We build grounds-care machines and sell them through dealers, who also service them. Clubs and golf courses ask for a professional robotic mower that keeps pitches and fairways cut without an operator.

1. Mow at least 3,000 m² an hour on straight runs, at no more than 1.2 m/s.
2. Let the user set the cut from 25 to 90 mm without tools, and follow the humps and hollows of a played-on pitch without scalping.
3. Work 1.8 hours on a charge at a mean draw of 270 W, on a 25.6 V system.
4. Charge unattended at our existing station, from either side. Its two sprung contacts stand one above the other, 46 mm apart, with their middle 193 mm above the ground, and give 14 A.
5. Climb a 30% slope, and stay put on it with the power off.
6. Turn round in a strip 2 m wide. Stay within 1.45 m wide, 1.25 m long and 80 kg, for gates and dealers' trailers.
7. Stop the blades within 2 s when anyone presses stop or lifts the machine, or when the supply fails. Slow for obstacles and stop on contact. Guard feet and thrown debris at every height of cut, to IEC 60335-2-107.
8. Live outdoors in rain, wet clippings and fertiliser, to IP44.
9. Navigate by corrected satellite position, and also on sites with a buried boundary wire.
10. Let a dealer change blades, a cutting unit or a wheel with hand tools.
11. We expect to sell 500 a year. It is a premium product: reliability comes before cost, but tooling must pay at that number.

We assemble in house and have machining, sheet-metal and welding shops. Regular suppliers cover plastics, rubber, castings, forgings, extrusions, springs, composites, electronics and finishing.

## Design

**What the numbers ask for**

At 1 m/s, 3,000 m²/h needs a cut 0.83 m wide. I take 1.03 m, which leaves room for overlap between runs.

The target mass is 73 kg, so the weight is 716 N. On a 30% slope 206 N pulls downhill, or 22 N m at each of two wheels of 216 mm radius. Rolling resistance on soft turf, taken as a tenth of the weight, adds 8 N m.

**Layout**

| Choice | Taken | Alternative | Why it loses |
|---|---|---|---|
| Cutting | Five floating heads, 233 mm circles | Three heads of 300 mm, or one of 834 mm, for the minimum width | Over a crest of 2 m radius the height error (width²/8R) is 3.4 mm for 233, 5.6 for 300 and 43 for 834 |
| Steering | Two driven rear wheels, free casters | Steered front wheels, 0.57 m wheelbase, 40° lock | Needs a circle of about 2.7 m; the limit is 2 m |
| Height setting | One shaft, a strap to each head | An actuator on each head | Five drives to keep in step, and a rigid link holds the head down on a bump |
| Shell | Rotationally moulded double wall | Injection moulding | A tool more than a metre across for 500 a year |

The heads stand 200 mm apart across the machine, so neighbouring circles overlap by 33 mm. Two rows 170 mm apart keep the blades from meeting: the centres are 262 mm apart, which leaves 29 mm between circles. The drive tyres run inside the cut width, behind the heads.

**Cutting heads that ride over the ground**

Each head has a 50 W brushless motor that drives a 190 mm disc directly at 3,000 rpm. Three blades swing on the disc and fold back under it when they strike something. Below them a 180 mm disc turns freely on its own bearing and carries a dome that rides over high spots.

Two parallel forks, 130 mm long and 42 mm apart, keep the head level as it rises. The strap only pulls, so a bump lifts the head freely.

The reels have an effective radius of 25.5 mm, so 180° of shaft gives 80 mm: a cut of 20 to 100 mm. The front heads hang by a lug behind them and the rear heads by a lug in front, so one shaft serves both rows. Heads of about 13 kg in all (estimate) need 13 × 9.81 × 0.0255 = 3.3 N m. The worm gearmotor is rated at 5 N m, taken as 4.6 at the shaft, and holds without power.

**Traction, and holding on a slope**

Each wheel has a 200 W gearmotor of 72:1, rated at 32 N m with a 45 N m peak. The slope and rolling resistance ask for 30. At 44 rpm the speed is 1.0 m/s. A spring-applied brake of 0.6 N m holds 0.6 × 72 = 43 N m at the wheel, against 22.

The gearbox's output bearings carry the wheel. With half the weight on one wheel, the 19 mm shaft sees 358 N × 54 mm / 673 mm³ = 29 MPa at its shoulder. Side load, torque and the keyway's notch come on top and, with the gearbox's bearing rating, have still to be worked out.

Four casters carry the nose on sprung rod legs. If both drives push one caster against a stop at peak torque, the thrust is 2 × 45 / 0.216 = 417 N. That puts 417 × 90/26 = 1.4 kN on its lower bearing, and about 1.7 kN with the caster's own load. The bearing is good for 2.4 kN at rest.

**A frame around a dry box**

The axle beam is also the electrical box. Boards hang from its roof, and it opens from below. Two 25 × 25 × 2 tubes run forward from it to a folded carrier for heads and casters. As a bound I put the whole weight midway over 680 mm, the span with the casters swung forward: 61 N m a rail, 67 MPa at a drilled section, against a yield of about 170. Bumps and fatigue at the holes are still to be added. Slit sleeves inside the tubes stop the bolts crushing them.

**Stopping people from getting hurt**

The lid is the stop control. Pressing it opens two switches, and lifting it opens two reed switches. They form two channels, and each drops a relay that feeds all the drives. The brakes then fall in, and a relay in each head shorts the motor's windings, which needs no supply.

The shell stands on four rubber mounts whose sensors read a push or a lift. Stops end its travel at 6 mm sideways and 3 mm down. Five sonars slow the mower to 0.2 m/s near an obstacle. Once the bumper has switched, its rubber and the shell's sway give 7 mm to stop in.

The outer heads carry deflectors that move with them and reach 6 mm below the blades at any cut.

The shell's hem is 112 mm up beside the wheels and round the tail, above the blades at every cut. A skirt of 3 mm rubber therefore hangs there to 12 mm above the ground, 8 mm below the blades at the lowest cut. One sheet inside each flank and one behind each wheel are screwed to the shell. Between the wheels a flap hangs from the frame's rear guard, where its drag cannot reach the shell's sensors.

**Materials and processes at 500 machines a year**

| Pieces | Material | Process | What it asks of the shape |
|---|---|---|---|
| Shell, stop lid | HDPE | Rotational moulding | Even 3 mm skins, generous radii, holes drilled later |
| Axle beam, carrier, brackets, case caps | Aluminium 5052-H32 | Laser and brake; the box TIG-welded | Few gauges; inside radii near the thickness |
| Rails, crossbar, height shaft | Aluminium 6063-T6 | Sawn, drilled in jigs | Straight lengths |
| Motor cases (2,500) | Aluminium A380 | Die casting | Draft; two slides for the pivots |
| Arms (5,000), hub guards | PA6-GF30 | Injection moulding | Ribs instead of thick sections |
| Wheels | PP-GF30 | Injection moulding | Open back, ribs under the spokes |
| Tyres | Natural rubber | Pressed | Tapered lugs |
| Skirts, tail flap | EPDM rubber | Die-cut from sheet | Flat; one shape serves both sides |
| Blades (7,500) | Stainless 420 | Stamped, hardened, ground | Flat; two edges, as the heads reverse |
| Blade discs | Acetal | Laser-cut | Flat |
| Reels, caster hubs | Acetal | Turned | Round, few cross holes |
| Wheel hubs | Aluminium 6061-T6 | Turned, broached | One keyway |
| Caster legs | Spring steel 301 | Bent rod | One bend radius |

Motors, battery, sonars, console, satellite receiver, wire sensor, bumper profile, caster wheels and bearings are bought. The battery holds 25.6 × 19.2 = 492 Wh.

**Cables that move**

Each head has one 8 mm cable with a slack loop, through glands at both ends. The shell joins the box by three coiled cords that give 600 mm, so they can be plugged in while the shell hangs above the wheels.

**Building and servicing it**

The box is welded first, then fitted with glands, boards and gearmotors. Rails, battery, tail flap and carrier follow, then the finished heads, height shaft, shell mounts, casters and wheels. The dressed shell goes on last with four M8 bolts.

Blades come off with one screw and nut each. A wheel needs the shell off and six screws. A head needs the shell off, three bolts and its strap screw, and the box opened for its cable.

**Check against the brief**

1. Output: 1.03 m × 1.0 m/s = 3,700 m²/h; to be confirmed at the speed that the braking tests allow, since 3,000 m²/h needs 0.81 m/s. Down a 30% slope 0.1 m of bumper allows only 0.73 m/s, or 2,700 m²/h: it must grow, or the buyer say whether slopes count.
2. Cut height: met, 20 to 100 mm. Scalping: to be tested on turf.
3. Running time: 492 / 270 = 1.8 h, using the whole charge of a new battery; ageing and cold call for a larger one, and the mean draw is to be tested. In heavy grass the cutters alone can take 250 W, and the time falls short.
4. Charging: strips on both flanks match the station's contacts; docking to be tested.
5. Slope: holding met, 43 N m against 22. Torque not shown: 30 of 32 N m rests on the target of 73 kg and a guessed rolling resistance, to be measured on soft turf. At 80 kg it would be 33; above 32 the gearmotor must grow. Grip on wet grass to be tested.
6. Turning: about 1.7 m, but 1.9 m with a bumper 0.1 m deeper; to be checked in a 2 m strip. Size: met, 1,278 × 1,110 mm against 1,450 × 1,250, or 1,210 mm long with that bumper. Mass: 72.8 kg against 80 is a target, without that bumper or a larger battery; to be added up and weighed.
7. Blade stop: about 1.5 s by estimate, to be tested. Contact stop: missed at full speed, and at 0.2 m/s down a 30% slope, where 73 × 0.2² / (2 × 192) gives 7.6 mm against 7; the deeper bumper must cure both. On the level, to be tested at 0.2 m/s. Guarding: to be tested, also in front, where the hem is 54 to 66 mm up. The same tests must show that the drag of the four skirts on the shell does not trip its sensors.
8. IP44: to be tested. Fertiliser: not shown; the aluminium is bare beside stainless bolts, so a coating must be chosen and corrosion-tested.
9. Navigation: both sensors fitted; to be tested on site.
10. Service: met with hand tools, though a head change opens the box.
11. Cost: not costed; quotes must show that the tooling pays at 500 a year.

Weak spots, all of them open:
- A kerb met at full speed can overload a caster's bearings; they must be larger, or the leg yield first.
- The contact stop relies on the sonars having slowed the mower first. A soft bumper about 0.1 m deeper in front must take up the whole stop: with the brakes' 2 × 43 / 0.216 = 398 N that is 73 × 1.0² / (2 × 398) = 0.09 m on the level, but 0.19 m down a 30% slope, where 206 N pull the other way. Both leave out the brakes' delay, and ask a grip of 0.56 of the whole weight from two wheels that carry only part of it. Braking tests on wet grass and on slopes must therefore set the speed that this depth allows. The bumper's mounting, a switch in it that acts at first touch, and a clear view for the sonars above it have still to be worked out.
- At the drives' peak thrust, a head caught on a stump bends its bracket's stay unless the bracket's upper bolts take over a third of the load; their share is to be worked out and tested, and the 4 mm stay thickened if it is less.

The model below has only the 20 mm bumper. No machine may be released before the deeper one is in it and the braking tests have set its speed.

design.py (build123d, millimetres) builds the pieces and their assembly, and ends with product, the parts list, where each made piece names the folder of its shop programs. Part 1 of 4:

FILE: design.py
"""Five-head robotic turf mower. The nose points to -y; the origin lies on the ground under the middle of the rear axle."""

from functools import cache
from math import acos, asin, atan2, cos, degrees, hypot, radians, sin, sqrt, tan

from build123d import *


SIDES = (-1, 1)
UP = (Align.CENTER, Align.CENTER, Align.MIN)
DOWN = (Align.CENTER, Align.CENTER, Align.MAX)
CLEAR = {3: 3.4, 4: 4.5, 5: 5.5, 6: 6.6}  # clearance holes

# ---- Shell: a double wall, rotationally moulded
SKIN, SHELL_DEPTH = 3, 20  # each skin, and over both
NOSE_Y, BUMPER_Z, WALL_DRAFT = -810, 117, 5
PLAN_ARCS = [(1200, 15), (370, 70), (930, 93.5)]  # at the bumper, from the nose: radius, and the heading where it ends
HEM_Z, REAR_HEM_Z, HEM_STEP_Y = 54, 112, (-136, -78)
NOTCH_X, NOTCH_Z, HEM_R, HEM_CORNER = 410, 66, 7, 16
BEVEL_ROWS = [  # a point of the shoulder and one of the deck's edge, from the nose round to the flank
    ((0, -801, 214), (0, -742, 300)),
    ((200, -784, 216), (178, -724, 302)),
    ((360, -742, 221), (322, -676, 308)),
    ((475, -661, 230), (408, -598, 318)),
    ((548, -548, 240), (452, -494, 330)),
    ((590, -400, 250), (472, -375, 341)),
    ((607, -220, 256), (478, -220, 348)),
    ((597, -50, 255), (478, -50, 344)),
    ((587, 110, 242), (478, 110, 328)),
    ((579, 270, 218), (478, 270, 300)),
]
DECK_ARC = [(-830, 286), (-450, 334), (0, 357)]  # y, z
FLANK_END, FLANK_END_WAY = (598, 122, 112), (0.62, 0.76, 0.2)
HUMP_Y, HUMP_Z, HUMP_R = -21, 208, 300
HUMP_IN, HUMP_OUT, HUMP_DRAFT, HUMP_EDGE = 338, 565, 4.5, 18  # its sides, at the height of its centre
STEP_ARC = [(0, -212), (400, -78)]  # foot of the step to the upper deck
STEP_Z, STEP_DRAFT = 352, 22
UPPER_DECK = [(-200, 383), (192, 412)]  # y, z
REAR_Y, REAR_KNEE_Z = 268, 240
EDGE_R, BLEND_R, POD_BLEND_R = 10, 6, 4
PODS = [((0, -776, 254), 0, 70), *[((s * 400, -704, 266), s * 20, 90) for s in SIDES], *[((s * 247, -200, 391), 0, 70) for s in SIDES]]  # face, splay, length
POD_R, POD_LEAN, POD_TAIL, SCOOP_R, SONAR_D, SONAR_HOLE = 38, 3, 110, 28, 50, 44
CONSOLE_PLAN = [(84, -44), (140, 50), (163, 254)]  # half outline of cap and console at the rim
CONSOLE_Z, KEYPAD_Z, RIM_W = 424, 402, 20
CAP_TOP = [(-50, 417), (52, 447)]  # y, z
EAR_X, EAR_Y, LEAF_PLAY = 80, 21, 2.4  # the play at each ear takes up the scatter of the moulding
KEYPAD_Y, KEYPAD_SIZE, KEYPAD_SCREWS = 142, (202, 102), (85, 28)
SOCKETS, SOCKET, PLUG_L = range(-70, 71, 28), (16, 32), 28  # x of the console's six M12 sockets, which reach down through both skins
DOME_Y, DOME_Z, DOME_R = -10, 432, 22
DISH_CENTRE, DISH_R = (0, -922, 338), 180  # keeps the inner skin, or liner, clear of the middle sonar
ROOF_Z = 374  # the liner under the console
LINER_ROOF = [(192, ROOF_Z + SHELL_DEPTH), (-50, 382), (-400, 270)]  # y, z, one shell's depth over it
LINER_ARCH = [(262, 30), (258, 225), (215, 360), (80, 470), (-110, 474), (-245, 378), (-300, 225), (-304, 30)]  # y, z
MOUNTS = [(s * x, y, z) for x, y, z in ((346, -548, 328), (282, 56, 405)) for s in SIDES]  # seats of the four bolts
SEAT_R = 15
HINGE_Y, HINGE_Z, HINGE_PIN, HINGE_SPAN = 38, 434, 5, (120, 95)
LID_Z, LID_FRONT, LID_CROWN, LID_R, TONGUE_X = 427, 56, (295, 480), 1100, 74
LID_REST, LID_PRESS, LID_MAGNET_H = 0.8, 1.5, 7  # degrees: the stop pins hold the lid up by the first, a hand presses it down by the second
LID_PANEL, LID_RECESS, LEAF_SCREW_X = (256, 156, 158), 10, 36
LID_PAD, DIMPLE, DIMPLE_R = (144, 34, 3), (48, 115, 7), 16  # a dimple: x, y, depth
SWITCH_MAGNET, SWITCH_MAGNET_AT, SWITCH_MAGNET_SCREWS = (28, 19, 6), (48, 192), [(s * 8, 4.5) for s in SIDES]
REED, REED_Y, REED_SCREW_X, REED_EAR = (22, 10, 8), 202, 15, 2
STOP_X, STOP_Y, STOP_D, STOP_TOP = 96, 208, 12, 8.3
BEZEL, BEZEL_Y, BEZEL_SCREW_X = (230, 147), 150, 76
BUMPER_H, BUMPER_OUT, BUMPER_WALL, BUMPER_SLIT, BUMPER_TAIL = 30, 20, 2.5, 6, 14
RIBBON, ANVIL, SLOT_NUT = (3, 8), 13.8, (30, 16, 4)  # the switch in the bumper, the height of the web that backs it, and a nut in the foot
BUMPER_FIXINGS = [s * h for s in SIDES for h in (6, 24, 58, 81)]  # headings
END_CAP, END_CAP_SCREW, END_CAP_LEAD = 30, 18, 7
STRIP_Y, STRIP_Z, STRIP_SPAN, STRIP_GAP, STRIP_D = -64, 193, 192, 46, 5
STRIP_LEGS = [(s * STRIP_SPAN / 2, t * STRIP_GAP / 2) for s in SIDES for t in SIDES]
RIVET_NUT_D, DRAIN_D, DRAIN_HEADING, CLIP_HOLE, CLIP_RISE = 6, 5, 75, 5, 7
JUNCTION, JUNCTION_HEADING, JUNCTION_Z = (60, 40, 32), 11, 160
SKIRT_T, SIDE_SKIRT = 3, [(-312, -180), (51, -180), (51, -46), (-149, -46), (-149, -85), (-312, -85)]  # forward and up from the middle of the charging strips
SIDE_SKIRT_SCREWS = [(x, -58) for x in (30, -50, -130)]
CORNER_SKIRT_X, CORNER_SKIRT = 452, [(-112, -18), (112, -18), (112, 77), (76, 77), (76, 116), (-76, 116), (-76, 77), (-112, 77)]  # behind a wheel; up from the foot of the liner's arch
CORNER_SKIRT_SCREWS = [(x, 103) for x in (-60, 0, 60)]

PANEL_SIZE, STRIP_BEND, STRIP_LEG = (210, 60, 3), 7.5, 26

# ---- Shell mounts
SPACER_L, SPACER_HEX, SPACER_THREAD, SPIGOT_D = 48, 22, 20, 14
CUSHION, CUSHION_STUD, CUSHION_PIN, CUSHION_PIN_X = (30, 30), 20, 4, -12.5
FLAG_T, FLAG_REACH, FLAG_HALF, FLAG_TAB = 3, 27, 18, 12
SWAY, SINK = 6, 3  # the shell's travel to its stops: level, and downward

# ---- Drive
AXLE_Z, TRACK = 216, 900
TYRE_W, LUG_H, LUGS = 96, 4, 28
RIM_R, WHEEL_WALL, WHEEL_FACE, WHEEL_WEB, SPOKES = 191, 4, 46, -18, 8
POCKET_R, POCKET_ANGLE, WELL_R = (78, 168), 26, 56
WHEEL_PCD, HUB_D, HUB_FLANGE, HUB_START, HUB_L = 64, 40, (80, 10), 396, 45
AXLE_D, KEY_W, MOTOR_PILOT, MOTOR_PCD = 19, 6, 50, 65  # face of an 80 mm planetary gearbox, key to DIN 6885
GEARMOTOR_L, BRAKE = 210, (56, 32)  # its brake holds 0.6 x 72 = 43 N m at the wheel, against 22 on a slope of 30%
SUPPORT_FOAM, SUPPORT_GAP = 3, 2  # as cut, and as squeezed down to its spacers
TYRE_STRETCH, BARB_Z, BARB_W = 1.5, -36, 20

# ---- Frame
GAUGE, PLATE, THICK_PLATE = 3, 4, 6
RAIL, RAIL_WALL, RAIL_X, RAIL_FRONT, FRAME_Z = 25, 2, 305, -595, 161  # FRAME_Z: top of the rails
RAIL_UNDER, SLEEVE_D, SLEEVE_WALL = FRAME_Z - RAIL, 10, 1.5
WASHER = (6.4, 18, 1.6)  # ISO 7093 M6
CROSSBAR_Y, CROSSBAR_L, GUSSET = 232, 1000, (40, 45)
RAIL_REAR = CROSSBAR_Y - RAIL / 2
BOX_X, BOX_Y, BOX_TOP = 330, (-72, 115), 271
BOX_MID, BOX_DEEP = sum(BOX_Y) / 2, BOX_Y[1] - BOX_Y[0]
BOX_MOUTH, COVER = (496, 126), (560, 180)
COVER_FOAM, COVER_GAP, COVER_SEAL_W = 6, 4, 8  # as cut, as squeezed down to its spacers, and its width
COVER_SCREWS = [(x, s * 78) for x in (-264, 0, 264) for s in SIDES]
HOUSING, HOUSING_END = (120, 100, 4), 380
MOTOR_X = HOUSING_END + THICK_PLATE + SUPPORT_GAP
SUPPORT_SCREWS, MOTOR_WAY = [(s * 46, t * 36) for s in SIDES for t in SIDES], 82
CARRIER_BOLTS, BOX_BOLTS, GUARD_Y, GUARD_L = (-580, -480, -385), (-35, 78), 131, 744
GUARD_BACK, TAIL_FLAP = [(32, -52), (22, 0)], (-28, 73)  # the guard's sloping back: y, z; the flap's ends, down from the guard's lower edge
TAIL_FLAP_SCREWS = [(x, -14) for x in range(-340, 341, 170)]
CARRIER_FRONT, CARRIER_NOSE_X, CARRIER_X, CARRIER_LIP = -648, 392, 488, 40
CARRIER_WINDOW = [(122, -556), (268, -425), (148, -425)]
CARRIER_CLIPS = [(s * (RAIL_X - 21), y) for s in SIDES for y in (-490, -380)]
BATTERY, BATTERY_X, BATTERY_Y, BATTERY_BAR_X = (330, 100, 106), 104, 172, -97
TRAY_T, PAD, PAD_GAP, PAD_X, BATTERY_PLAY = 3, 6, 4, 125, 0.3
BATTERY_Z = FRAME_Z + TRAY_T + PAD_GAP
TOE, TOWER_TOP, TOWER_W, TOWER_FEET = 12, 44, 32, (RAIL_X - MOUNTS[1][0], 35)
HALL, HALL_SCREW = (24, 10, 48), (7, 8)  # sensor case; its screws from its middle and from its lower end
COIL_Z, COIL_SCREW_X, LIP_BOLT_Z = 128, 38, 187

# ---- Cutting heads; heights count from the blades
CUT_Z, HEAD_PITCH, HEAD_ROWS, CUT_D = 40, 200, (-375, -205), 233
HEADS = [((k - 2) * HEAD_PITCH, HEAD_ROWS[k % 2], CUT_Z) for k in range(5)]
BLADE, BLADE_EYE, BLADE_HOLE, BLADE_BEVEL = (51, 18, 0.8), 9, 7.3, 22
BLADE_R = CUT_D / 2 - BLADE[0] + BLADE_EYE
DISC_D, DISC_Z, DISC_T, DISC_PIN_R = 190, 4, 5, 13
DISC_TOP = DISC_Z + DISC_T
SKID_D, SKID_Z, SKID_T, SKID_PCD, SKID_BORE = 180, -8, 1.5, 44, 30
CUP_D, DOME_D, DOME_H, BEARING, SKID_BEARING_Z = 60, 64, 9, (12, 24, 6), -9.5
BEARING_PRESS = 0.06
BEARING_SEAT = BEARING[1] - BEARING_PRESS
SPINDLE_D, SET_SCREW_Z, CUTTER_HUB = 10, 14, (34, 19)
CASE_R, CASE_Z, CASE_TOP, CASE_WALL, CASE_PAD_X = 48, 21, 108, 3.5, 56
CUTTER_MOTOR, CUTTER_PILOT, CUTTER_PCD, CARD_PCD, CARD_D = (70, 46), 22, 48, 60, 80
GASKET, GASKET_GAP, STOP_PAD_R, PIVOT_DEPTH = 2, 1.6, 4, 10.5  # a gasket as cut, and as squeezed down to the pads of the case
MOTOR_Z = CASE_Z + CASE_WALL + GASKET_GAP
CARD_Z = MOTOR_Z + CUTTER_MOTOR[1] + 6
CAP_Z, CAP_HALF, CAP_SCREW, TAIL_W, LUG_Y, LUG_TOP, LUG_HOLE = CASE_TOP + GASKET_GAP, 50, 37, 44, (-56, 113), 30, 20
LEVELLING = 6  # travel of a strap's screw in its lug
HEAD_GLAND_Y = 8
PIVOT_Z, ARM_L, ARM_ANGLE, PIVOT_D = (56, 98), 130, 17.5, 10
ARM_IN, ARM_OUT, ARM_EYE, ARM_H, ARM_WEB, ARM_SEAT = 56.5, 69, 24, 20, (74, 106), 63
ARM_REACH, ARM_RISE = ARM_L * cos(radians(ARM_ANGLE)), ARM_L * sin(radians(ARM_ANGLE))
BRACKET_IN, BRACKET_BACK, BRACKET_Z, BRACKET_BOLT_X = 70, 18, (121, 199), 35
BRACKET_OUT, SHAFT_HOLE = BRACKET_IN + GAUGE, PIVOT_D + 0.1
LIP_W, LIP_Y = 110, -ARM_REACH - BRACKET_BACK - GAUGE  # the carrier's lip, from a spindle
STAY_Z, STAY_REACH = 135, 58
DEFLECTOR_R, DEFLECTOR_FOLD, DEFLECTOR_WINGS, DEFLECTOR_Z = 135, 40, (62, 95), (-6, 40)  # wings: ahead, behind
SPRING_WIRE, SPRING_R, SPRING_PITCH, SPRING_LEG, SPRING_START, SPRING_WRAP, SPRING_FREE = 2, 8, 2.4, 28, 70, 1553, -45

# ---- Height setting
LIFT_D, LIFT_L, LIFT_Z, REEL_R, STRAP = 30, 840, 275, 25, (25, 1)
LIFT_Y = HEAD_ROWS[0] + LUG_Y[1] - REEL_R
REEL_HUB, REEL_BOLT, REEL_SCREW_ANGLE, PULLEY_X = 42, 25.5, 135, 60
SUPPORT_X, COLLAR_X, BUSH_D = 319, 307, 36
WINCH_Y, WINCH_R, WINCH_FACE, WINCH_BOLTS = -125, 25, 32, [(56, 180), (56, 206)]
WINCH_Z = LIFT_Z - REEL_R - STRAP[1] - WINCH_R
LIFT_RANGE = [round(degrees((cut - CUT_Z) / (REEL_R + STRAP[1] / 2))) for cut in (20, 100)]

# ---- Casters
CASTERS = [(x, -625, 0) for x in (-326, -108, 108, 326)]
CASTER_R, CASTER_W, TRAIL, LEG_D, LEG_BEND, LEG_LOOP, LEG_TIP = 50, 32, 55, 8, 16, 58, 30
CASTER_HUB, CASTER_HUB_Z, CASTER_PCD, CASTER_BOLT_X = 50, (110, 146), 39, 24
SWIVEL_BEARING = (12, 28, 8)  # 6001: it bears 2.4 kN at rest, and the full thrust of both wheels against one caster puts 1.7 on it
STEM_Z, LEG_TOP, LEG_PINS, THICK_BEND = 84, 106, (90, 99), 9

# ---- Electrics
BOARD_T, STANDOFF = 1.6, 12
BOARD_Z = BOX_TOP - STANDOFF
TRACTION_CARD, PERIPHERAL_BOARD, CUTTING_BOARD = (70, 110), (150, 110), (80, 110)
BOARDS = [(-160, TRACTION_CARD), (160, TRACTION_CARD), (-43, PERIPHERAL_BOARD), (78, CUTTING_BOARD)]
HEAD_GLAND_X, HEAD_GLAND_Z = (-240, -162, -120, 162, 240), 248.5
TOP_GLANDS = [(-225, -50), (225, -50), (-180, 94), (180, 94), (-185, -50), (-265, -50), (-225, 75), (225, 75)]  # four mounts, angle, wire, two for charging
HARNESS_GLAND, BATTERY_PORT_X, SWITCH_X, LIFT_GLAND_X, PORT_Z = (170, -50), -150, -230, -70, 215
SENSOR_PLUGS, THERMISTOR_PLUG = [(u, 46) for u in (-26, 19, -11, 4, -41, -56)], (-66, 32)  # on the peripheral board
HARNESS_PLUG, LIFT_PLUG, BATTERY_PLUG, SWITCH_PLUG, CHARGE_PLUGS = (40, 45), (59, 45), (-63, -34), (-42, -46), [(-66, 8), (-66, 18)]
FEED_PLUGS = [(64, v) for v in (-32, -5, 22)]  # to the two traction cards and the cutting board
HEAD_PLUGS, CARD_FEED, CARD_MOTOR, CARD_SIGNAL = [(u, 38) for u in range(-30, 31, 15)], (0, -44), (0, 35), (0, 49)
HEAD_MOTOR_PLUG, HEAD_LEAD_Y, LEAD_NOTCH = (0, -9), -29, 6
PEG_D, PEG_X, PEG_Y = 3, {4: 8, 6: 10.85}, -2.35  # the locating pegs of Mega-Fit headers of four and six poles
RECEIVER, RECEIVER_Y, ANTENNA, ANTENNA_SOCKET = (130, 100, 45), -20, (27.5, 59), 18  # the receiver's middle counts from its antenna
RECEIVER_SCREWS = [(s * 74, RECEIVER_Y + t * 32) for s in SIDES for t in SIDES]


# ---------------------------------------------------------------- sections


def ring(count, pcd, start=0):
    return [(pcd / 2 * cos(radians(start + 360 * k / count)), pcd / 2 * sin(radians(start + 360 * k / count))) for k in range(count)]


def half_section(points):
    """The face to revolve about z, from (radius, z) corners."""
    return Face(Wire.make_polygon([(r, 0, z) for r, z in points]))


def bent_section(points, gauge, bend=None):
    """A strip that lies to the left of a line through points; its inside radius is bend, or one thickness."""
    path, bend = [Vector(*p) for p in points], bend or gauge
    left = [Vector(0, 0, 1).cross(b - a).normalized() for a, b in zip(path, path[1:])]
    other = [p + (m + n) * (gauge / (1 + m.dot(n))) for p, m, n in zip(path, left[:1] + left, left + left[-1:])]
    face = Face(Wire.make_polygon(path + other[::-1]))
    for k in range(1, len(path) - 1):
        inside, outside = (other[k], path[k]) if left[k - 1].cross(left[k]).Z > 0 else (path[k], other[k])
        for corner, radius in ((inside, bend), (outside, bend + gauge)):
            face = face.fillet_2d(radius, [face.vertices().sort_by_distance(corner)[0]])
    return face


def toward(at, way):
    """A place whose z points along way."""
    return Plane(at, x_dir=(0, way[0], 0) if way[0] else (1, 0, 0), z_dir=way).location


def turned(profile):
    with BuildPart() as part:
        revolve(half_section(profile), Axis.Z)
    return part.part


# ---------------------------------------------------------------- standard parts

ACROSS_FLATS = {4: 7, 5: 8, 6: 10, 8: 13, 12: 18, 16: 20, 18: 24, 20: 24, 25: 30}


def shank(d, length):
    lead = min(0.12 * d, 0.6)
    return [(0, -length), (d / 2 - lead, -length), (d / 2, lead - length), (d / 2, 0)]


def hexagon(d, height):
    flats = ACROSS_FLATS[d] / 2
    with BuildPart() as part:
        with BuildSketch():
            RegularPolygon(flats, 6, major_radius=False)
        extrude(amount=height)
    return part.part


@cache
def make_hex_bolt(d, length):
    head = hexagon(d, {4: 2.8, 5: 3.5, 6: 4, 8: 5.3}[d])
    with BuildPart() as bolt:
        revolve(half_section([*shank(d, length), (0, 0)]), Axis.Z)
        add(head)
    return bolt.part


def socket_screw(profile, key, depth):
    with BuildPart() as screw:
        revolve(half_section(profile), Axis.Z)
        with BuildSketch(Plane.XY.offset(profile[-1][1])):
            RegularPolygon(key / 2, 6, major_radius=False)
        extrude(amount=-depth, mode=Mode.SUBTRACT)
    return screw.part


@cache
def make_button_screw(d, length):
    r, h, key = {3: (2.85, 1.65, 2), 4: (3.8, 2.2, 2.5), 5: (4.75, 2.75, 3), 6: (5.25, 3.3, 4)}[d]
    return socket_screw([*shank(d, length), (r, 0), (r, 0.2 * h), (0.82 * r, 0.6 * h), (0.5 * r, h), (0, h)], key, 0.55 * h)


@cache
def make_cap_screw(d, length):
    r, key = {4: (3.5, 3), 5: (4.25, 4), 6: (5, 5)}[d]
    return socket_screw([*shank(d, length), (r, 0), (r, d), (0, d)], key, 0.55 * d)


@cache
def make_set_screw(d, length):
    return socket_screw([*shank(d, length), (0, 0)], d / 2, d / 2)


@cache
def make_tapping_screw(d, length):
    r, h = 0.95 * d, 0.83 * d
    return socket_screw([(0, -length), (0.1 * d, -length), (d / 2, 0.8 * d - length), (d / 2, 0), (r, 0), (r, 0.58 * h), (0.65 * r, h), (0, h)], 0.6 * d, h / 2)


@cache
def make_nut(d, height, collar=0):
    body = hexagon(d, height)
    with BuildPart() as nut:
        add(body)
        if collar:
            with Locations((0, 0, height)):
                Cone(0.47 * ACROSS_FLATS[d], 0.4 * ACROSS_FLATS[d], collar, align=UP)
        Hole(d / 2)
    return nut.part


def make_lock_nut(d):
    return make_nut(d, *{4: (3.2, 1.8), 5: (4.7, 1.5), 6: (5.2, 1.8), 8: (6.8, 2.4)}[d])


@cache
def make_washer(bore, outside, thickness):
    return turned([(bore / 2, 0), (outside / 2, 0), (outside / 2, thickness), (bore / 2, thickness)])


@cache
def make_pin(d, length, lead=0.3):
    return turned([(0, 0), (d / 2 - lead, 0), (d / 2, lead), (d / 2, length - lead), (d / 2 - lead, length), (0, length)])


CLINCH = {5: (6.4, 8.7, 2), 6: (8.7, 11, 4)}  # shank, body, height


@cache
def make_clinch_nut(d):
    hole, body, height = CLINCH[d]
    return turned([(d / 2, -0.9), (hole / 2, -0.9), (hole / 2, 0), (body / 2, 0), (body / 2, height), (d / 2, height)])


@cache
def make_blind_nut(d):
    """A clinch nut with a closed end, so that no water follows the thread into the box."""
    (hole, body, height), r = CLINCH[d], d / 2
    return turned([(0, d + 4), (r, d + 4), (r, -0.9), (hole / 2, -0.9), (hole / 2, 0), (body / 2, 0), (body / 2, height), (r + 0.9, height), (r + 0.9, d + 7), (0, d + 7)])


def make_standoff():
    return turned([(0, 0), (2.1, 0), (2.1, STANDOFF), (1.5, STANDOFF), (1.5, STANDOFF - 7), (0, STANDOFF - 7)])


@cache
def make_rivet_nut():
    """As set: its bulge grips behind a skin that begins at z = 0."""
    r, grip = RIVET_NUT_D / 2, -SKIN - 0.4
    return turned([(2, 0), (2, -11), (r, -11), (r, grip - 1.4), (r + 1, grip - 0.7), (r, grip), (r, 0)])


@cache
def make_gland(d):
    r = d / 2 + 2.6
    with BuildPart() as gland:
        revolve(half_section([(0, -8), (d / 2, -8), (d / 2, 1), (d / 2 - 0.4, 1), (d / 2 - 0.4, 5.5), (r, 5.5), (r, 19), (d / 2 - 0.4, 25), (0, 25)]), Axis.Z)
        with BuildSketch():
            RegularPolygon({16: 9.5, 20: 12}[d], 6, major_radius=False)
        extrude(amount=3.5)
        Hole(0.28 * d)
    return gland.part


@cache
def make_connector(d):
    """A sealed panel socket and the plug on it, as one body that the cable runs through"""
    r = d / 2
    with BuildPart() as pair:
        revolve(half_section([(0, -8), (r, -8), (r, 0), (r + 3, 0), (r + 3, 3), (r, 3), (r, 7), (r + 4, 7), (r + 4, 19), (r + 1, 19), (r + 1, 30), (r - 1.5, 36), (0, 36)]), Axis.Z)
        Hole(0.28 * d)
    return pair.part


@cache
def make_cable_clip(grip):
    """Its arrowhead snaps through a wall of grip; the cables run along x, and go in through its gate."""
    r, barb = CLIP_HOLE / 2, -grip - 0.3
    with BuildPart() as clip:
        revolve(half_section([(0, barb - 4), (1, barb - 4), (r + 0.5, barb), (r - 0.1, barb), (r - 0.1, 0), (5, 0), (5, 2), (0, 2)]), Axis.Z)
        with BuildSketch(Plane.YZ), Locations((0, CLIP_RISE)):
            Circle(5.7)
            Circle(4.5, mode=Mode.SUBTRACT)
            Rectangle(0.6, 7, align=(Align.CENTER, Align.MIN), mode=Mode.SUBTRACT)
        extrude(amount=2, both=True)
    return clip.part


def make_inner_ring(bore, outside, width):
    return make_washer(bore, bore + (outside - bore) * 0.32, width)


def make_outer_ring(bore, outside, width):
    return make_washer(bore + (outside - bore) * 0.37, outside, width)


# ---------------------------------------------------------------- shell


def on_wall(heading, z=BUMPER_Z, inset=0):
    """The point of the shell's wall whose normal is turned by heading from straight ahead."""
    x, y, start = 0, NOSE_Y, 0
    for radius, end in PLAN_ARCS:
        a, b = radians(min(start, abs(heading))), radians(min(end, abs(heading)))
        x, y, start = x + radius * (sin(b) - sin(a)), y + radius * (cos(a) - cos(b)), end
    back = (z - BUMPER_Z) * tan(radians(WALL_DRAFT)) + inset / cos(radians(WALL_DRAFT))
    return Vector(x if heading > 0 else -x, y, z) - facing(heading) * back


def facing(heading, lean=0):
    return Vector(sin(radians(heading)) * cos(radians(lean)), -cos(radians(heading)) * cos(radians(lean)), sin(radians(lean)))


def face_plane(at, heading, lean):
    """A plane that looks outward, with its x level and its y upward."""
    return Plane(at, x_dir=facing(heading + 90), z_dir=facing(heading, lean))


def wall_plane(heading, z=BUMPER_Z):
    return face_plane(on_wall(heading, z), heading, WALL_DRAFT)


def pod_plane(k):
    return face_plane(PODS[k][0], PODS[k][1], POD_LEAN)


def inset_outline(points, by):
    """The corners of an anticlockwise outline whose sides are moved inward."""
    corners = [Vector(*p) for p in points]
    inward = [Vector(0, 0, 1).cross(b - a).normalized() for a, b in zip(corners, corners[1:] + corners[:1])]
    return [tuple(p + (m + n) * (by / (1 + m.dot(n))))[:2] for p, m, n in zip(corners, inward[-1:] + inward, inward)]


def creases(shape, convex=True):
    """The sharp outside edges of a solid, or its sharp inside ones."""
    owners, found = {}, []
    for face in shape.faces():
        for edge in face.edges():
            owners.setdefault(edge, []).append((face, edge))
    for pair in owners.values():
        if len(pair) == 2:
            (first, edge), (second, _) = pair
            turn = first.normal_at(edge @ 0.5).cross(second.normal_at(edge @ 0.5))
            if turn.length > 0.08 and (turn.dot(edge % 0.5) > 0) == convex:
                found.append(edge)
    return ShapeList(found)


def above(edges, z):
    return [e for e in edges if (e @ 0.5).Z > z]


def bevel_section(z, inset):
    """The level outline at z of the surface that is ruled from the shoulder to the deck's edge."""
    rows = [[Vector(s * x, y, h) for x, y, h in row] for s, some in ((-1, BEVEL_ROWS[:0:-1]), (1, BEVEL_ROWS)) for row in some]
    steps = [0]
    for a, b in zip(rows, rows[1:]):
        steps.append(steps[-1] + (b[0] - a[0]).length + (b[1] - a[1]).length)
    points = [a + (b - a) * ((z - a.Z) / (b.Z - a.Z)) for a, b in rows]
    line, moved = Edge.make_spline(points, parameters=steps), []
    for point, (a, b) in zip(points, rows):
        normal = line.tangent_at(point).cross(b - a).normalized()
        moved.append(point - Vector(normal.X, normal.Y) * (inset / (1 - normal.Z**2)))
    return Wire([Edge.make_spline(moved, parameters=steps), Edge.make_line(moved[-1], moved[0])])


def nose_body(inset, edge):
    """Wall, bevel and front deck, with every face moved inward by inset."""
    ends = [end for _, end in PLAN_ARCS]
    headings = [-h for h in ends[::-1]] + ends
    bevel = Solid.make_loft([bevel_section(z, inset) for z in (20, 362)], ruled=True)
    with BuildPart() as body:
        for z in (30, 370):
            with BuildSketch(Plane.XY.offset(z)):
                at = lambda h: tuple(on_wall(h, z, inset))[:2]
                tails = [Vector(at(s * ends[-1])) + facing(s * (ends[-1] + 90)) * 390 for s in SIDES]
                with BuildLine():
                    for a, b in zip(headings, headings[1:]):
                        ThreePointArc(at(a), at((a + b) / 2), at(b))
                    Polyline(at(ends[-1]), tails[1], tails[0], at(-ends[-1]))
                make_face()
        loft(ruled=True)
        add(bevel, mode=Mode.INTERSECT)
        with BuildSketch(Plane.YZ):
            with BuildLine():
                deck = ThreePointArc(*[(y, z - inset) for y, z in DECK_ARC])
                Polyline(deck @ 1, deck @ 1 + (deck % 1) * 220, (220, 0), (DECK_ARC[0][0], 0), deck @ 0)
            make_face()
        extrude(amount=700, both=True, mode=Mode.INTERSECT)
        for s in SIDES:
            split(bisect_by=Plane((s * FLANK_END[0], *FLANK_END[1:]), z_dir=(s * FLANK_END_WAY[0], *FLANK_END_WAY[1:])).offset(-inset), keep=Keep.BOTTOM)
        fillet([e for e in above(creases(body.part), 31) if (e @ 0.5).Y < 200], edge)
        split(bisect_by=Plane((0, 215 - inset, 0), z_dir=(0, 1, 0.17)), keep=Keep.BOTTOM)
    return body.part


def hump(inset, edge):
    radius, lean = HUMP_R - inset, tan(radians(HUMP_DRAFT))
    with BuildPart() as arch:
        with BuildSketch(Plane.YZ):
            if inset <= SKIN:
                with BuildLine():
                    top = CenterArc((HUMP_Y, HUMP_Z), radius, 1, 178)
                    skirt = HUMP_Z + radius * sin(radians(1)) - 30
                    Polyline(top @ 1, top @ 1 + Vector(-skirt * tan(radians(1)), -skirt), top @ 0 + Vector(skirt * tan(radians(1)), -skirt), top @ 0)
                make_face()
            else:
                Polygon(*[(y, max(z, 30)) for y, z in inset_outline(LINER_ARCH, inset - SHELL_DEPTH)], align=None)
        extrude(amount=700)
        split(bisect_by=Plane((HUMP_OUT, 0, HUMP_Z), z_dir=(1, 0, lean)).offset(-inset), keep=Keep.BOTTOM)
        split(bisect_by=Plane((HUMP_IN, 0, HUMP_Z), z_dir=(-1, 0, lean)).offset(-inset), keep=Keep.BOTTOM)
        fillet(above(creases(arch.part), 31), edge)
    return arch.part


def upper_deck(inset, edge):
    (_, front), (half, back) = STEP_ARC
    radius = (half**2 + (back - front) ** 2) / (2 * (back - front))
    (y0, z0), (y1, z1) = UPPER_DECK
    top = [(y1, z1), (-400, z0 - (400 + y0) * (z1 - z0) / (y1 - y0))] if inset <= SKIN else LINER_ROOF
    reach = lambda z: radius - inset / cos(radians(STEP_DRAFT)) - (z - STEP_Z) * tan(radians(STEP_DRAFT))
    with BuildPart() as deck:
        with BuildSketch(Plane.YZ):
            Polygon(*inset_outline([(-400, 30 - inset), (REAR_Y + 4, 30 - inset), (REAR_Y, REAR_KNEE_Z), *top], inset), align=None)
        extrude(amount=HUMP_IN + 40 - inset / 4, both=True)
        if inset <= SKIN:
            with Locations(Location((0, front + radius, 20), (0, 0, 90))):
                Cone(reach(20), reach(440), 420, align=UP, mode=Mode.INTERSECT)
        fillet(above(creases(deck.part), 31), edge)
    return deck.part


def console_outline(inset):
    return inset_outline([*CONSOLE_PLAN, *[(-x, y) for x, y in CONSOLE_PLAN[::-1]]], inset)


def console(inset):
    """The antenna cap with its dome and hinge ears, and the keypad's tray behind it."""
    (y0, z0), (y1, z1) = CAP_TOP
    sunk = tray(inset)
    with BuildPart() as block:
        with BuildSketch(Plane.XY.offset(REAR_KNEE_Z)) as plan:
            Polygon(*console_outline(inset - (CONSOLE_Z - REAR_KNEE_Z) * tan(radians(1))), align=None)
            fillet(plan.vertices(), 26 - inset)
        extrude(amount=220, taper=1)
        with BuildSketch(Plane.YZ):
            Polygon(*inset_outline([(y0 - 20, 200), (300, 200), (300, CONSOLE_Z), (y1 + 1, CONSOLE_Z), (y1, z1), (y0 - 20, z0 - 20 * (z1 - z0) / (y1 - y0))], inset), align=None)
            fillet(vertices().sort_by(Axis.Y)[-1], 11 - inset)
            fillet(vertices().sort_by_distance((y1 - inset, CONSOLE_Z - inset))[0], 1 + inset * 1.6)
        extrude(amount=200, both=True, mode=Mode.INTERSECT)
        fillet(above(creases(block.part), REAR_KNEE_Z + 1), 6 - inset * 0.65)  # the melt gathers in outside corners and thins over inside ones
        add(sunk, mode=Mode.SUBTRACT)
        fillet(above(creases(block.part), REAR_KNEE_Z + 1), 5 - inset * 0.55)
    return blended(block.part, [Location((0, DOME_Y, DOME_Z), (0, 0, 90)) * Solid.make_sphere(DOME_R - inset)], 3 + inset)


def tray(inset):
    """What is sunk into the console: the keypad's recess, with the hinge's notch ahead and a finger notch behind."""
    (x1, y1), (x2, y2) = CONSOLE_PLAN[1:]
    half = [(EAR_X, EAR_Y), (EAR_X, y1 + 15), (x1 - RIM_W + 2, y1 + 15), (x2 - RIM_W - 2, y2 - RIM_W), (50, y2 - RIM_W), (50, y2 + 40)]
    outline = inset_outline([*half, *[(-x, y) for x, y in half[::-1]]], -inset)
    radii = [8 + inset, 8 - inset / 2, 16 + inset, 16 + inset, 8 - inset / 2, 8 + inset]
    with BuildPart() as room:
        with BuildSketch(Plane.XY.offset(KEYPAD_Z - inset)) as recess:
            Polygon(*outline, align=None)
            for corner, radius in zip(outline, radii + radii[::-1]):
                fillet(recess.vertices().sort_by_distance(corner)[0], radius)
        extrude(amount=60)
        fillet(edges().group_by(Axis.Z)[0], 7 + inset * 1.2)
    return room.part


def pod(k, inset):
    """A sonar's hood: an arch that sinks into the bevel, or tails off into the upper deck."""
    length, radius, foot = PODS[k][2], POD_R - inset, 70
    with BuildPart() as hood:
        with BuildSketch(Plane.XY.offset(-inset)):
            with BuildLine():
                top = CenterArc((0, 0), radius, 6, 168)
                Polyline(top @ 1, top @ 1 + (top % 1) * foot, top @ 0 - (top % 0) * foot, top @ 0)
            make_face()
        extrude(amount=-(length + (POD_TAIL if k > 2 else 0)))
        if k > 2:
            bend = Axis((0, -2 * POD_TAIL, -length), (-1, 0, 0))
            split(bisect_by=Plane.XY.offset(-length))
            revolve(faces().sort_by(Axis.Z)[0], bend, 32)
        fillet([e for e in faces().sort_by(Axis.Z)[-1].edges() if (e @ 0.5).Y > -foot / 1.5], 6 - inset / 2)
    return pod_plane(k) * hood.part


def blended(body, additions, radius):
    """All of them as one, with a radius in the corners where they meet."""
    both = body.fuse(*additions).solid()
    return both.fillet(radius, creases(both, convex=False))


@cache
def skin(inset, eased):
    """All that lies within one face of the shell: inset 0 is the outside, SHELL_DEPTH the liner. The radii follow by eased."""
    arch = hump(inset, HUMP_EDGE - eased)
    body = blended(nose_body(inset, EDGE_R - eased), [arch, upper_deck(inset, EDGE_R - eased), mirror(arch, Plane.YZ)], BLEND_R + eased)
    if inset > SKIN:
        return body.cut(Location(DISH_CENTRE, (0, 0, -90)) * Solid.make_sphere(DISH_R + inset)).solid()
    body = body.cut(Solid.extrude(Face(Wire.make_polygon([(x, y, KEYPAD_Z - 10) for x, y in console_outline(RIM_W / 2)])), (0, 0, 40)))
    body = blended(body, [console(inset), *[pod(k, inset) for k in range(len(PODS))]], POD_BLEND_R + inset * 1.1)
    with BuildPart() as scoop:
        Cone(SCOOP_R + inset, SCOOP_R + inset + 4, 50, align=UP)
        fillet(edges().sort_by(Axis.Z)[0], 2 + inset * 1.6)
    with BuildPart() as outside:
        add(body)
        with Locations(*[(x, y, z - inset) for x, y, z in MOUNTS]):
            Cone(SEAT_R + 16 - inset / 4, SEAT_R - inset / 4, 8, align=DOWN)
        with Locations(pod_plane(0).offset(-inset).location * Rot(0, 0, 90)):
            add(scoop.part, mode=Mode.SUBTRACT)
    return outside.part.solid()


def under_hem(lift, ease=fillet):
    """All that lies under the shell's lower edge."""
    rise = NOTCH_Z - HEM_Z
    notch = [(700, 0), (700, HEM_Z), (NOTCH_X, HEM_Z), (NOTCH_X - rise * 1.4, NOTCH_Z)]
    with BuildPart() as room:
        with BuildSketch(Plane.YZ) as side:
            Polygon(*inset_outline([(-900, 0), (400, 0), (400, REAR_HEM_Z), (HEM_STEP_Y[1], REAR_HEM_Z), (HEM_STEP_Y[0], HEM_Z), (-900, HEM_Z)], -lift), align=None)
            for y, z, sense in ((HEM_STEP_Y[0], HEM_Z, -1), (HEM_STEP_Y[1], REAR_HEM_Z, 1)):
                ease(side.vertices().sort_by_distance((y, z))[0], HEM_CORNER + sense * lift)
        extrude(amount=700 + lift, both=True)
        with BuildSketch(Plane.XZ.offset(600)) as front:
            Polygon(*inset_outline([*notch, *[(-x, z) for x, z in notch[::-1]]], -lift), align=None)
            for (x, z), sense in zip(notch[2:], SIDES):
                ease([front.vertices().sort_by_distance((s * x, z))[0] for s in SIDES], HEM_CORNER + sense * lift)
        extrude(amount=300 + lift)
    return room.part


def double_wall(inset):
    """What lies between the outer and the inner face, each moved in by inset, with a rounded hem."""
    wall = skin(inset, inset).cut(under_hem(inset)).cut(skin(SHELL_DEPTH - inset, SKIN - inset)).solid()
    hem = creases(wall).filter_by(lambda e: (e @ 0.5).Z < REAR_HEM_Z + 10).sort_by(SortBy.LENGTH)
    return wall.fillet(HEM_R - inset * 2 / 3, hem)  # the melt gathers in the hem


def strip_plane(side):
    """The flat of the flank that carries the charging strips."""
    heading = side * PLAN_ARCS[-1][1]
    start, along = on_wall(heading, STRIP_Z), facing(heading + side * 90)
    return face_plane(start + along * ((STRIP_Y - start.Y) / along.Y), heading, WALL_DRAFT)


def side_skirt_place(side):
    """Inside the flank, with x forward and y upward: one sheet serves both sides, turned over."""
    flank = strip_plane(side).location
    return flank * Pos(0, 0, -SHELL_DEPTH) * Rot(0, 180, 0) if side > 0 else flank * Pos(0, 0, -SHELL_DEPTH - SKIRT_T)


def corner_skirt_place(side):
    """On the liner behind a wheel: z points into the room, y upward."""
    (y0, z0), (y1, z1) = LINER_ARCH[:2]
    return Plane((side * CORNER_SKIRT_X, y0, z0), x_dir=(1, 0, 0), z_dir=(0, z0 - z1, y1 - y0)).location


def skirt_fixings():
    """Three on the liner for each side skirt, then three for each corner skirt: z points into the room."""
    sides = [strip_plane(s).location * Pos(-s * x, y, -SHELL_DEPTH) * Rot(0, 180, 0) for s in SIDES for x, y in SIDE_SKIRT_SCREWS]
    return sides + [corner_skirt_place(s) * Pos(x, y, 0) for s in SIDES for x, y in CORNER_SKIRT_SCREWS]


def end_cap_place(side):
    return wall_plane(side * PLAN_ARCS[-1][1]).location * Rot(0, 0, 90 - side * 90) * Pos(BUMPER_TAIL, 0, 0)


def junction_place(side):
    """On the inner skin of the nose; the box's flat back spans the curve."""
    sag = (JUNCTION[0] / 2 + 12) ** 2 / (2 * (PLAN_ARCS[0][0] - SHELL_DEPTH))
    return wall_plane(side * JUNCTION_HEADING, JUNCTION_Z).offset(-SHELL_DEPTH - sag).location * Rot(0, 180, 0)


def on_liner(start, way, run):
    """The place where a line from start meets the liner: z points into the room, x along a cable's run."""
    point, normal = min(skin(SHELL_DEPTH, SKIN).find_intersection_points(Axis(start, way)), key=lambda hit: (hit[0] - start).length)
    return Plane(point, x_dir=Vector(run) - normal * normal.dot(Vector(run)), z_dir=-normal).location


@cache
def liner_clips():
    """On each side four under the deck and two in the wheel's hump, then four along the left wall"""
    rays = []
    for s in SIDES:
        rays += [((s * x, y, 290), (0, 0, 1), (0, 1, 0)) for x, y in ((130, -560), (130, -380), (130, -190), (115, 20))]
        rays += [((s * 520, 55, 330), (s, 0, 0), (0, 0, 1)), ((s * 455, 62, 450), (0, 0, 1), (-s, 0, 0))]
    rays += [(on_wall(h, 185, 30), facing(h), facing(h - 90)) for h in (85, 72, 48, 24)]
    return [on_liner(*ray) for ray in rays]


@cache
def receiver_place():
    """Under the liner, so that the antenna stands up into the dome"""
    return on_liner((0, DOME_Y + 3.5, 290), (0, 0, 1), (1, 0, 0))


def shell_holes():
    """What is drilled after moulding: a place whose z points at the drill, the diameter and the depth."""
    holes = []

    def through(place, d, access, depth=SHELL_DEPTH):
        """A hole in the outer skin, and behind it a wider one in the inner skin for the nut or screw"""
        holes.extend([(place * Pos(0, 0, 1), d, 9), (place * Pos(0, 0, -depth - 8) * Rot(180, 0, 0), access, 17)])

    for k, ((x, y, _), _, _) in enumerate(PODS):
        holes.append((pod_plane(k).location, SONAR_HOLE, 95 if k < 3 else 24))
        if k > 2:
            holes.append((Pos(x, y + 30, 322) * Rot(180, 0, 0), 18, 20))
    for x, y, z in MOUNTS:
        through(Pos(x, y, z), SPIGOT_D + 2, 30, 24 if y < 0 else 38)
    for heading in BUMPER_FIXINGS:
        through(wall_plane(heading).location, CLEAR[5], 14)
    for s in SIDES:
        through(end_cap_place(s) * Pos(END_CAP_SCREW, 0, 0), CLEAR[5], 16)
        for at in STRIP_LEGS:
            through(strip_plane(s).location * Pos(*at), 6.5, 25)
        holes.append((Pos(on_wall(s * DRAIN_HEADING, HEM_Z, SHELL_DEPTH / 2)) * Rot(180, 0, 0), DRAIN_D, 10))  # drains the hollow
        holes.extend((junction_place(s) * Pos(t * (JUNCTION[0] / 2 + 6), 0, 0), RIVET_NUT_D, 10) for t in SIDES)
        holes.extend([(Pos(s * BEZEL_SCREW_X, STOP_Y, KEYPAD_Z), CLEAR[4], 8), (Pos(s * BEZEL_SCREW_X, STOP_Y, 320) * Rot(116, 0, 0) * Pos(0, 0, 4), 32, 7)])
        for t in SIDES:
            through(Pos(s * KEYPAD_SCREWS[0], KEYPAD_Y + t * KEYPAD_SCREWS[1], KEYPAD_Z), CLEAR[4], 14, 26)
    holes.extend((place * Pos(0, 0, 1), CLIP_HOLE, 9) for place in liner_clips())
    for x in SOCKETS:
        through(Pos(x, KEYPAD_Y, KEYPAD_Z), SOCKET[0] + 4, SOCKET[0] + 4, 26)
    holes.append((receiver_place() * Pos(0, 0, 1), 32, 9))
    holes.extend((receiver_place() * Pos(*at, 1), RIVET_NUT_D, 9) for at in RECEIVER_SCREWS)
    holes.append((end_cap_place(1) * Pos(END_CAP_LEAD, 0, 1), 4, SHELL_DEPTH + 5))
    holes.extend((place * Pos(0, 0, 1), RIVET_NUT_D, 9) for place in skirt_fixings())
    for s in SIDES:  # the hinge pin goes in through one ear and is driven out through the other
        holes.append((Pos(s * CONSOLE_PLAN[1][0], HINGE_Y, HINGE_Z) * Rot(0, s * 90, 0), HINGE_PIN - 0.1, 66))
    return holes


@cache
def shell_blank():
    """What the mould encloses."""
    return double_wall(0)


def make_shell():
    """The hollow opens to the outside through the mould's vent, which is drilled out for one of the console's sockets."""
    vent = Pos(SOCKETS[3], KEYPAD_Y, KEYPAD_Z - SKIN) * Solid.make_cylinder(5, SKIN)
    skins = [face for body in (shell_blank(), double_wall(SKIN)) for face in body.shell().cut(vent).faces()]
    moulding = Solid(Shell([*skins, *vent.faces().filter_by(GeomType.CYLINDER)]))
    drills = [Solid.make_cylinder(d / 2, depth).moved(place * Pos(0, 0, -depth)) for place, d, depth in shell_holes()]
    with BuildPart() as shell:
        add(moulding)
        add(drills, mode=Mode.SUBTRACT)
    return shell.part


def lid_body(inset):
    (x1, _), (x2, y2) = CONSOLE_PLAN[1:]
    half = [(TONGUE_X, HINGE_Y - 11), (TONGUE_X, LID_FRONT), (x1, LID_FRONT), (x2, y2)]
    with BuildPart() as lid:
        with BuildSketch(Plane.XY.offset(LID_Z + inset)) as plan:
            Polygon(*inset_outline([*half, *[(-x, y) for x, y in half[::-1]]], inset), align=None)
            corners = plan.vertices()
            fillet([v for v in corners if v.Y > 200], 26 - inset)
            fillet([v for v in plan.vertices() if v.Y < 70 and (v.Y < 40 or abs(v.X) > 100)], 8 - inset)
            fillet([v for v in plan.vertices() if 50 < v.Y < 70 and abs(v.X) < 100], 2 + inset)
        extrude(amount=70, taper=1)
        with Locations(Location((0, LID_CROWN[0], LID_CROWN[1] - LID_R), (0, 90, 0))):
            Sphere(LID_R - inset, mode=Mode.INTERSECT)
        fillet(creases(lid.part), 6 - inset)
        with BuildSketch(Plane((0, LID_PANEL[2], LID_Z + inset))):
            RectangleRounded(LID_PANEL[0] + inset * 0.8, LID_PANEL[1] + inset * 0.8, 16)
        extrude(amount=LID_RECESS, taper=45, mode=Mode.SUBTRACT)
        with BuildSketch(Plane((0, SWITCH_MAGNET_AT[1], LID_Z + LID_RECESS + inset))):
            RectangleRounded(LID_PAD[0] - inset * 0.8, LID_PAD[1] - inset * 0.8, 7)
        extrude(amount=-LID_PAD[2], taper=45)
        with Locations(*[Location((s * DIMPLE[0], DIMPLE[1], LID_Z + LID_RECESS + DIMPLE[2] - DIMPLE_R), (0, 90, 0)) for s in SIDES]):
            Sphere(DIMPLE_R + inset, mode=Mode.SUBTRACT)
    return lid.part


def switch_magnet_place(side):
    return Pos(side * SWITCH_MAGNET_AT[0], SWITCH_MAGNET_AT[1], LID_Z + LID_RECESS - LID_PAD[2]) * Rot(180, 0, 0)


def lid_holes():
    holes = [(Pos(s * LEAF_SCREW_X, HINGE_Y + 9, LID_Z) * Rot(180, 0, 0), RIVET_NUT_D, 8) for s in SIDES]
    holes += [(Pos(s * STOP_X, STOP_Y, LID_Z + LID_RECESS) * Rot(180, 0, 0), RIVET_NUT_D, 8) for s in SIDES]
    holes += [(switch_magnet_place(s) * Pos(*at), 2.2, 8) for s in SIDES for at in SWITCH_MAGNET_SCREWS]
    return holes + [(Pos(s * TONGUE_X, HINGE_Y, HINGE_Z) * Rot(0, s * 90, 0), HINGE_PIN + 1, 10) for s in SIDES]


def make_stop_lid():
    outside, hollow = lid_body(0), lid_body(SKIN)
    with BuildPart() as lid:
        add(outside)
        add(hollow, mode=Mode.SUBTRACT)
        for place, d, depth in lid_holes():
            with Locations(place):
                Cylinder(d / 2, depth, align=DOWN, mode=Mode.SUBTRACT)
    return lid.part


def along_bumper(section):
    """A section (outward, upward) run round the nose, and on straight along each flank."""
    ends = [end for _, end in PLAN_ARCS]
    headings = [-h for h in ends[::-1]] + ends
    radii = [r for r, _ in PLAN_ARCS[:0:-1] + PLAN_ARCS]
    at = lambda h: Plane(on_wall(h), x_dir=facing(h, WALL_DRAFT), z_dir=facing(h - 90)) * section
    with BuildPart() as run:
        for a, b, radius in zip(headings, headings[1:], radii):
            revolve(at(a), Axis(on_wall(a) - facing(a) * radius, (0, 0, 1)), b - a)
        for s in SIDES:
            extrude(at(s * ends[-1]), BUMPER_TAIL, dir=facing(s * (ends[-1] + 90)))
    return run.part


def d_section(inset):
    r, centre = BUMPER_H / 2 - inset, BUMPER_OUT - BUMPER_H / 2
    with BuildSketch() as section:
        with BuildLine():
            nose = CenterArc((centre, 0), r, -90, 180)
            Polyline(nose @ 1, (inset, r), (inset, -r), nose @ 0)
        make_face()
    return section.face()


def bumper_section():
    """A T-slot in the foot, a chamber for the ribbon in the nose, and between them a rib that backs the ribbon"""
    outside, room, outward = d_section(0), d_section(BUMPER_WALL), (Align.MIN, Align.CENTER)
    _, wide, thick = SLOT_NUT
    with BuildSketch() as section:
        add(outside)
        add(room, mode=Mode.SUBTRACT)
        Rectangle(BUMPER_WALL + thick + 2, BUMPER_H, align=outward)
        Rectangle(ANVIL, RIBBON[1] + 2, align=outward)
        with Locations((ANVIL - 2, 0)):
            Rectangle(2, BUMPER_H, align=outward)
        add(outside, mode=Mode.INTERSECT)
        with Locations((BUMPER_WALL, 0)):
            Rectangle(thick, wide, align=outward, mode=Mode.SUBTRACT)
        Rectangle(BUMPER_WALL + thick + 1.2, BUMPER_SLIT, align=outward, mode=Mode.SUBTRACT)
    return section.face()


def make_bumper():
    """Safety edge profile, sold by the metre. It switches within 2 mm; the rib and the shell's sway give the 7 mm in which the mower stops from the 0.2 m/s to which a sonar's echo slows it."""
    return along_bumper(bumper_section())


def make_contact_strip():
    return along_bumper((Pos(ANVIL + RIBBON[0] / 2, 0) * Rectangle(*RIBBON)).face())

def end_cap_body(inset):
    r = BUMPER_H / 2 + 2.2 - inset
    with BuildPart() as body:
        with BuildSketch(Plane.YZ.offset(-8)):
            with BuildLine():
                top = CenterArc((0, BUMPER_OUT - BUMPER_H / 2), r, 2, 176)
                Polyline(top @ 1, (-r - 0.2, 0), (r + 0.2, 0), top @ 0)
            make_face()
        extrude(amount=END_CAP + 10)
        split(bisect_by=Plane((END_CAP - inset, 0, 0), z_dir=(1, 0, 0.1)), keep=Keep.BOTTOM)
        split(bisect_by=Plane((-7, 0, 0), z_dir=(-1, 0, 0.03)), keep=Keep.BOTTOM)
    return body.part


@cache
def make_bumper_cap():
    outside, room = end_cap_body(0), end_cap_body(2)
    with BuildPart() as cap:
        add(outside)
        add(room, mode=Mode.SUBTRACT)
        with Locations((END_CAP_SCREW, 0, 0)):
            Cone(4.8, 5.3, BUMPER_OUT + 0.5, align=UP)
            Cone(CLEAR[5] / 2 + 0.3, CLEAR[5] / 2, BUMPER_OUT + 3, align=UP, mode=Mode.SUBTRACT)
        with Locations((END_CAP_SCREW, 0, BUMPER_OUT + 1.2)):
            Cylinder(5, 3, align=UP, mode=Mode.SUBTRACT)
    return cap.part


@cache
def make_slot_nut():
    """Pushed along the bumper's T-slot, which it fills: it stays where it is put, and is too long to turn"""
    with BuildPart() as nut:
        Box(*SLOT_NUT, align=UP)
        chamfer(edges().filter_by(Axis.Z), 2)
        Hole(2.5)
    return nut.part


@cache
def make_sonar():
    r, barb = SONAR_HOLE / 2, -SKIN - 0.2
    return turned([(0, -21), (r - 2, -21), (r - 0.5, -8), (r + 0.6, barb), (r - 0.1, barb), (r - 0.1, 0), (SONAR_D / 2, 0), (SONAR_D / 2, 1.2), (SONAR_D / 2 - 1, 2), (r, 2), (r, 0.8), (r - 1.5, 0.8), (r - 1.5, 2), (13, 2), (10, -10), (0, -10)])


@cache
def make_charging_panel():
    with BuildPart() as panel:
        with BuildSketch():
            RectangleRounded(*PANEL_SIZE[:2], 3)
            with Locations(*[(x - 2 * (1 if x > 0 else -1), y) for x, y in STRIP_LEGS]):
                SlotOverall(11, STRIP_D + 0.5, mode=Mode.SUBTRACT)
        extrude(amount=PANEL_SIZE[2])
    return panel.part


def skirt_sheet(outline, screws, d):
    with BuildPart() as sheet:
        with BuildSketch() as plan:
            Polygon(*outline, align=None)
            fillet(plan.vertices(), 4)
            with Locations(*screws):
                Circle(CLEAR[d] / 2, mode=Mode.SUBTRACT)
        extrude(amount=SKIRT_T)
    return sheet.part


@cache
def make_side_skirt():
    return skirt_sheet(SIDE_SKIRT, SIDE_SKIRT_SCREWS, 4)


@cache
def make_corner_skirt():
    return skirt_sheet(CORNER_SKIRT, CORNER_SKIRT_SCREWS, 4)


def bent_rod(points, d, radius):
    with BuildPart() as rod:
        with BuildLine() as path:
            corners = [Vector(*p) for p in points]
            start = corners[0]
            for before, corner, after in zip(corners, corners[1:], corners[2:]):
                come, go = (corner - before).normalized(), (after - corner).normalized()
                Line(start, corner - come * radius)
                TangentArc(corner - come * radius, corner + go * radius, tangent=come)
                start = corner + go * radius
            Line(start, corners[-1])
        with BuildSketch(Plane(corners[0], z_dir=corners[1] - corners[0])):
            Circle(d / 2)
        sweep(path=path.wire())
    return rod.part


@cache
def make_charging_strip():
    half = STRIP_SPAN / 2
    return bent_rod([(-half, 0, -STRIP_LEG), (-half, 0, 0), (half, 0, 0), (half, 0, -STRIP_LEG)], STRIP_D, STRIP_BEND)


LUG_TAB = 9


def make_ring_lug():
    """Clamped between two nuts; its barrel is bent down clear of the socket that turns the lock nut"""
    with BuildPart() as lug:
        with BuildSketch():
            Circle(5)
            SlotCenterPoint((0, LUG_TAB / 2), (0, LUG_TAB), 4.6)
            Circle(2.65, mode=Mode.SUBTRACT)
        extrude(amount=1)
        with BuildSketch(), Locations((0, LUG_TAB)):
            Circle(2.3)
            Circle(1.6, mode=Mode.SUBTRACT)
        extrude(amount=-5)
    return lug.part


@cache
def make_junction_box():
    wide, high, deep = JUNCTION
    with BuildPart() as box:
        Box(wide, high, deep, align=UP)
        fillet(edges().filter_by(Axis.Z), 4)
        Box(wide + 24, 14, 3, align=UP)
        with GridLocations(wide + 12, 1, 2, 1):
            Hole(CLEAR[4] / 2)
    return box.part


KEYS = [*[(x, y) for x in (56, 70, 84) for y in (-20, -6, 8)], (70, 22)], [(-82, -30), (-66, -12), (-56, 2), (-76, 2), (-66, 16), (-55, 32), (-80, 32)]
DISPLAY, CONSOLE_H = (66, 46, 1.5), 13


def make_console():
    with BuildPart() as unit:
        with BuildSketch():
            RectangleRounded(KEYPAD_SIZE[0] - 6, KEYPAD_SIZE[1] - 6, 8)
        extrude(amount=CONSOLE_H)
        with BuildSketch(Plane.XY.offset(CONSOLE_H)):
            for keys, d in zip(KEYS, (11, 13)):
                with Locations(*keys):
                    Circle(d / 2)
            with Locations((0, 31)), GridLocations(23, 1, 3, 1):
                RectangleRounded(21, 14, 2)
        extrude(amount=0.6)
        with Locations((0, -6, CONSOLE_H)):
            Box(*DISPLAY, align=DOWN, mode=Mode.SUBTRACT)
        with GridLocations(2 * KEYPAD_SCREWS[0], 2 * KEYPAD_SCREWS[1], 2, 2):
            Cylinder(2, 9, align=UP, mode=Mode.SUBTRACT)
        with Locations(*[(x, 0, -SOCKET[1]) for x in SOCKETS]):
            Cylinder(SOCKET[0] / 2, SOCKET[1], align=UP)
            Cylinder(6, 8, align=UP, mode=Mode.SUBTRACT)
    return unit.part


@cache
def make_console_plug():
    """M12 to IEC 61076-2-101, as a shell that the cable runs through"""
    return turned([(4.7, -7), (5.5, -7), (6, -6.5), (6, 0), (7.5, 0), (7.5, 12), (7, 13), (6, PLUG_L), (4.7, PLUG_L)])


def bezel_body(inset):
    with BuildPart() as frame:
        with BuildSketch(Plane.XY.offset(KEYPAD_Z)), Locations((0, BEZEL_Y)):
            RectangleRounded(BEZEL[0] - 2 * inset, BEZEL[1] - 2 * inset, 22 - inset)
        extrude(amount=CONSOLE_Z - KEYPAD_Z - inset, taper=1)
        with BuildSketch(Plane((0, KEYPAD_Y, KEYPAD_Z))):
            RectangleRounded(KEYPAD_SIZE[0] - 5 + 2 * inset, KEYPAD_SIZE[1] - 5 + 2 * inset, 8.5 + inset)
        extrude(amount=30, taper=-1, mode=Mode.SUBTRACT)
        fillet(edges().group_by(Axis.Z)[-1], 4 - inset)
    return frame.part


def make_console_bezel():
    """Frames the keypad and carries the stop switches and the lid's reed switches, whose leads pass under its inner wall."""
    outside, room = bezel_body(0), bezel_body(SKIN)
    with BuildPart() as bezel:
        add(outside)
        add(room, mode=Mode.SUBTRACT)
        with Locations((0, KEYPAD_Y, KEYPAD_Z)):
            Box(KEYPAD_SIZE[0] + 4, KEYPAD_SIZE[1] + 4, CONSOLE_H - 2, align=UP, mode=Mode.SUBTRACT)
        with Locations(*[(s * BEZEL_SCREW_X, STOP_Y, KEYPAD_Z) for s in SIDES]):
            Cone(4.3, 4.5, CONSOLE_Z - KEYPAD_Z - SKIN, align=UP)
            Cone(1.75, 1.55, CONSOLE_Z - KEYPAD_Z - SKIN + 0.5, align=UP, mode=Mode.SUBTRACT)
        with Locations(*[(s * STOP_X, STOP_Y, CONSOLE_Z) for s in SIDES]):
            Hole(STOP_D / 2, SKIN + 0.5)
        with Locations(*[(s * SWITCH_MAGNET_AT[0], REED_Y, CONSOLE_Z - SKIN - REED[2] + REED_EAR) for s in SIDES]), GridLocations(2 * REED_SCREW_X, 1, 2, 1):
            Cone(3.1, 3.2, REED[2] - REED_EAR, align=UP)
            Cone(1.2, 1.1, REED[2] - REED_EAR + 0.5, align=UP, mode=Mode.SUBTRACT)
    return bezel.part


def make_display():
    with BuildPart() as glass:
        Box(*DISPLAY, align=DOWN)
    return glass.part


@cache
def make_stop_switch():
    return turned([(0, -20), (5, -20), (5.6, -8), (STOP_D / 2 + 0.5, -SKIN - 0.2), (STOP_D / 2 - 0.05, -SKIN - 0.2), (STOP_D / 2 - 0.05, 0), (8, 0), (8, 1.5), (3.05, 1.5), (3.05, -12), (0, -12)])


@cache
def make_stop_pin():
    with BuildPart() as pin:
        revolve(half_section([(0, -6.5), (3, -6.5), (3, STOP_TOP - 1.6), (5, STOP_TOP - 1.2), (5, STOP_TOP), (0, STOP_TOP)]), Axis.Z)
        with Locations((0, 0, STOP_TOP)):
            Box(10, 1.2, 0.8, align=DOWN, mode=Mode.SUBTRACT)
    return pin.part


@cache
def make_reed_switch():
    with BuildPart() as reed:
        Box(*REED, align=UP)
        with Locations((0, 0, REED[2])):
            Box(2 * REED_SCREW_X + 8, REED[1], REED_EAR, align=DOWN)
        with GridLocations(2 * REED_SCREW_X, 1, 2, 1):
            Hole(1.6)
    return reed.part


@cache
def make_switch_magnet():
    long, wide, high = SWITCH_MAGNET
    with BuildPart() as magnet:
        Box(long, wide, high / 2, align=UP)
        Box(long, wide / 2, high, align=(Align.CENTER, Align.MAX, Align.MIN))
        with Locations(*SWITCH_MAGNET_SCREWS):
            Hole(1.6)
    return magnet.part


@cache
def make_lid_magnet():
    return turned([(2.25, 0), (10, 0), (10, LID_MAGNET_H), (4, LID_MAGNET_H), (4, LID_MAGNET_H / 2), (2.25, LID_MAGNET_H / 2)])
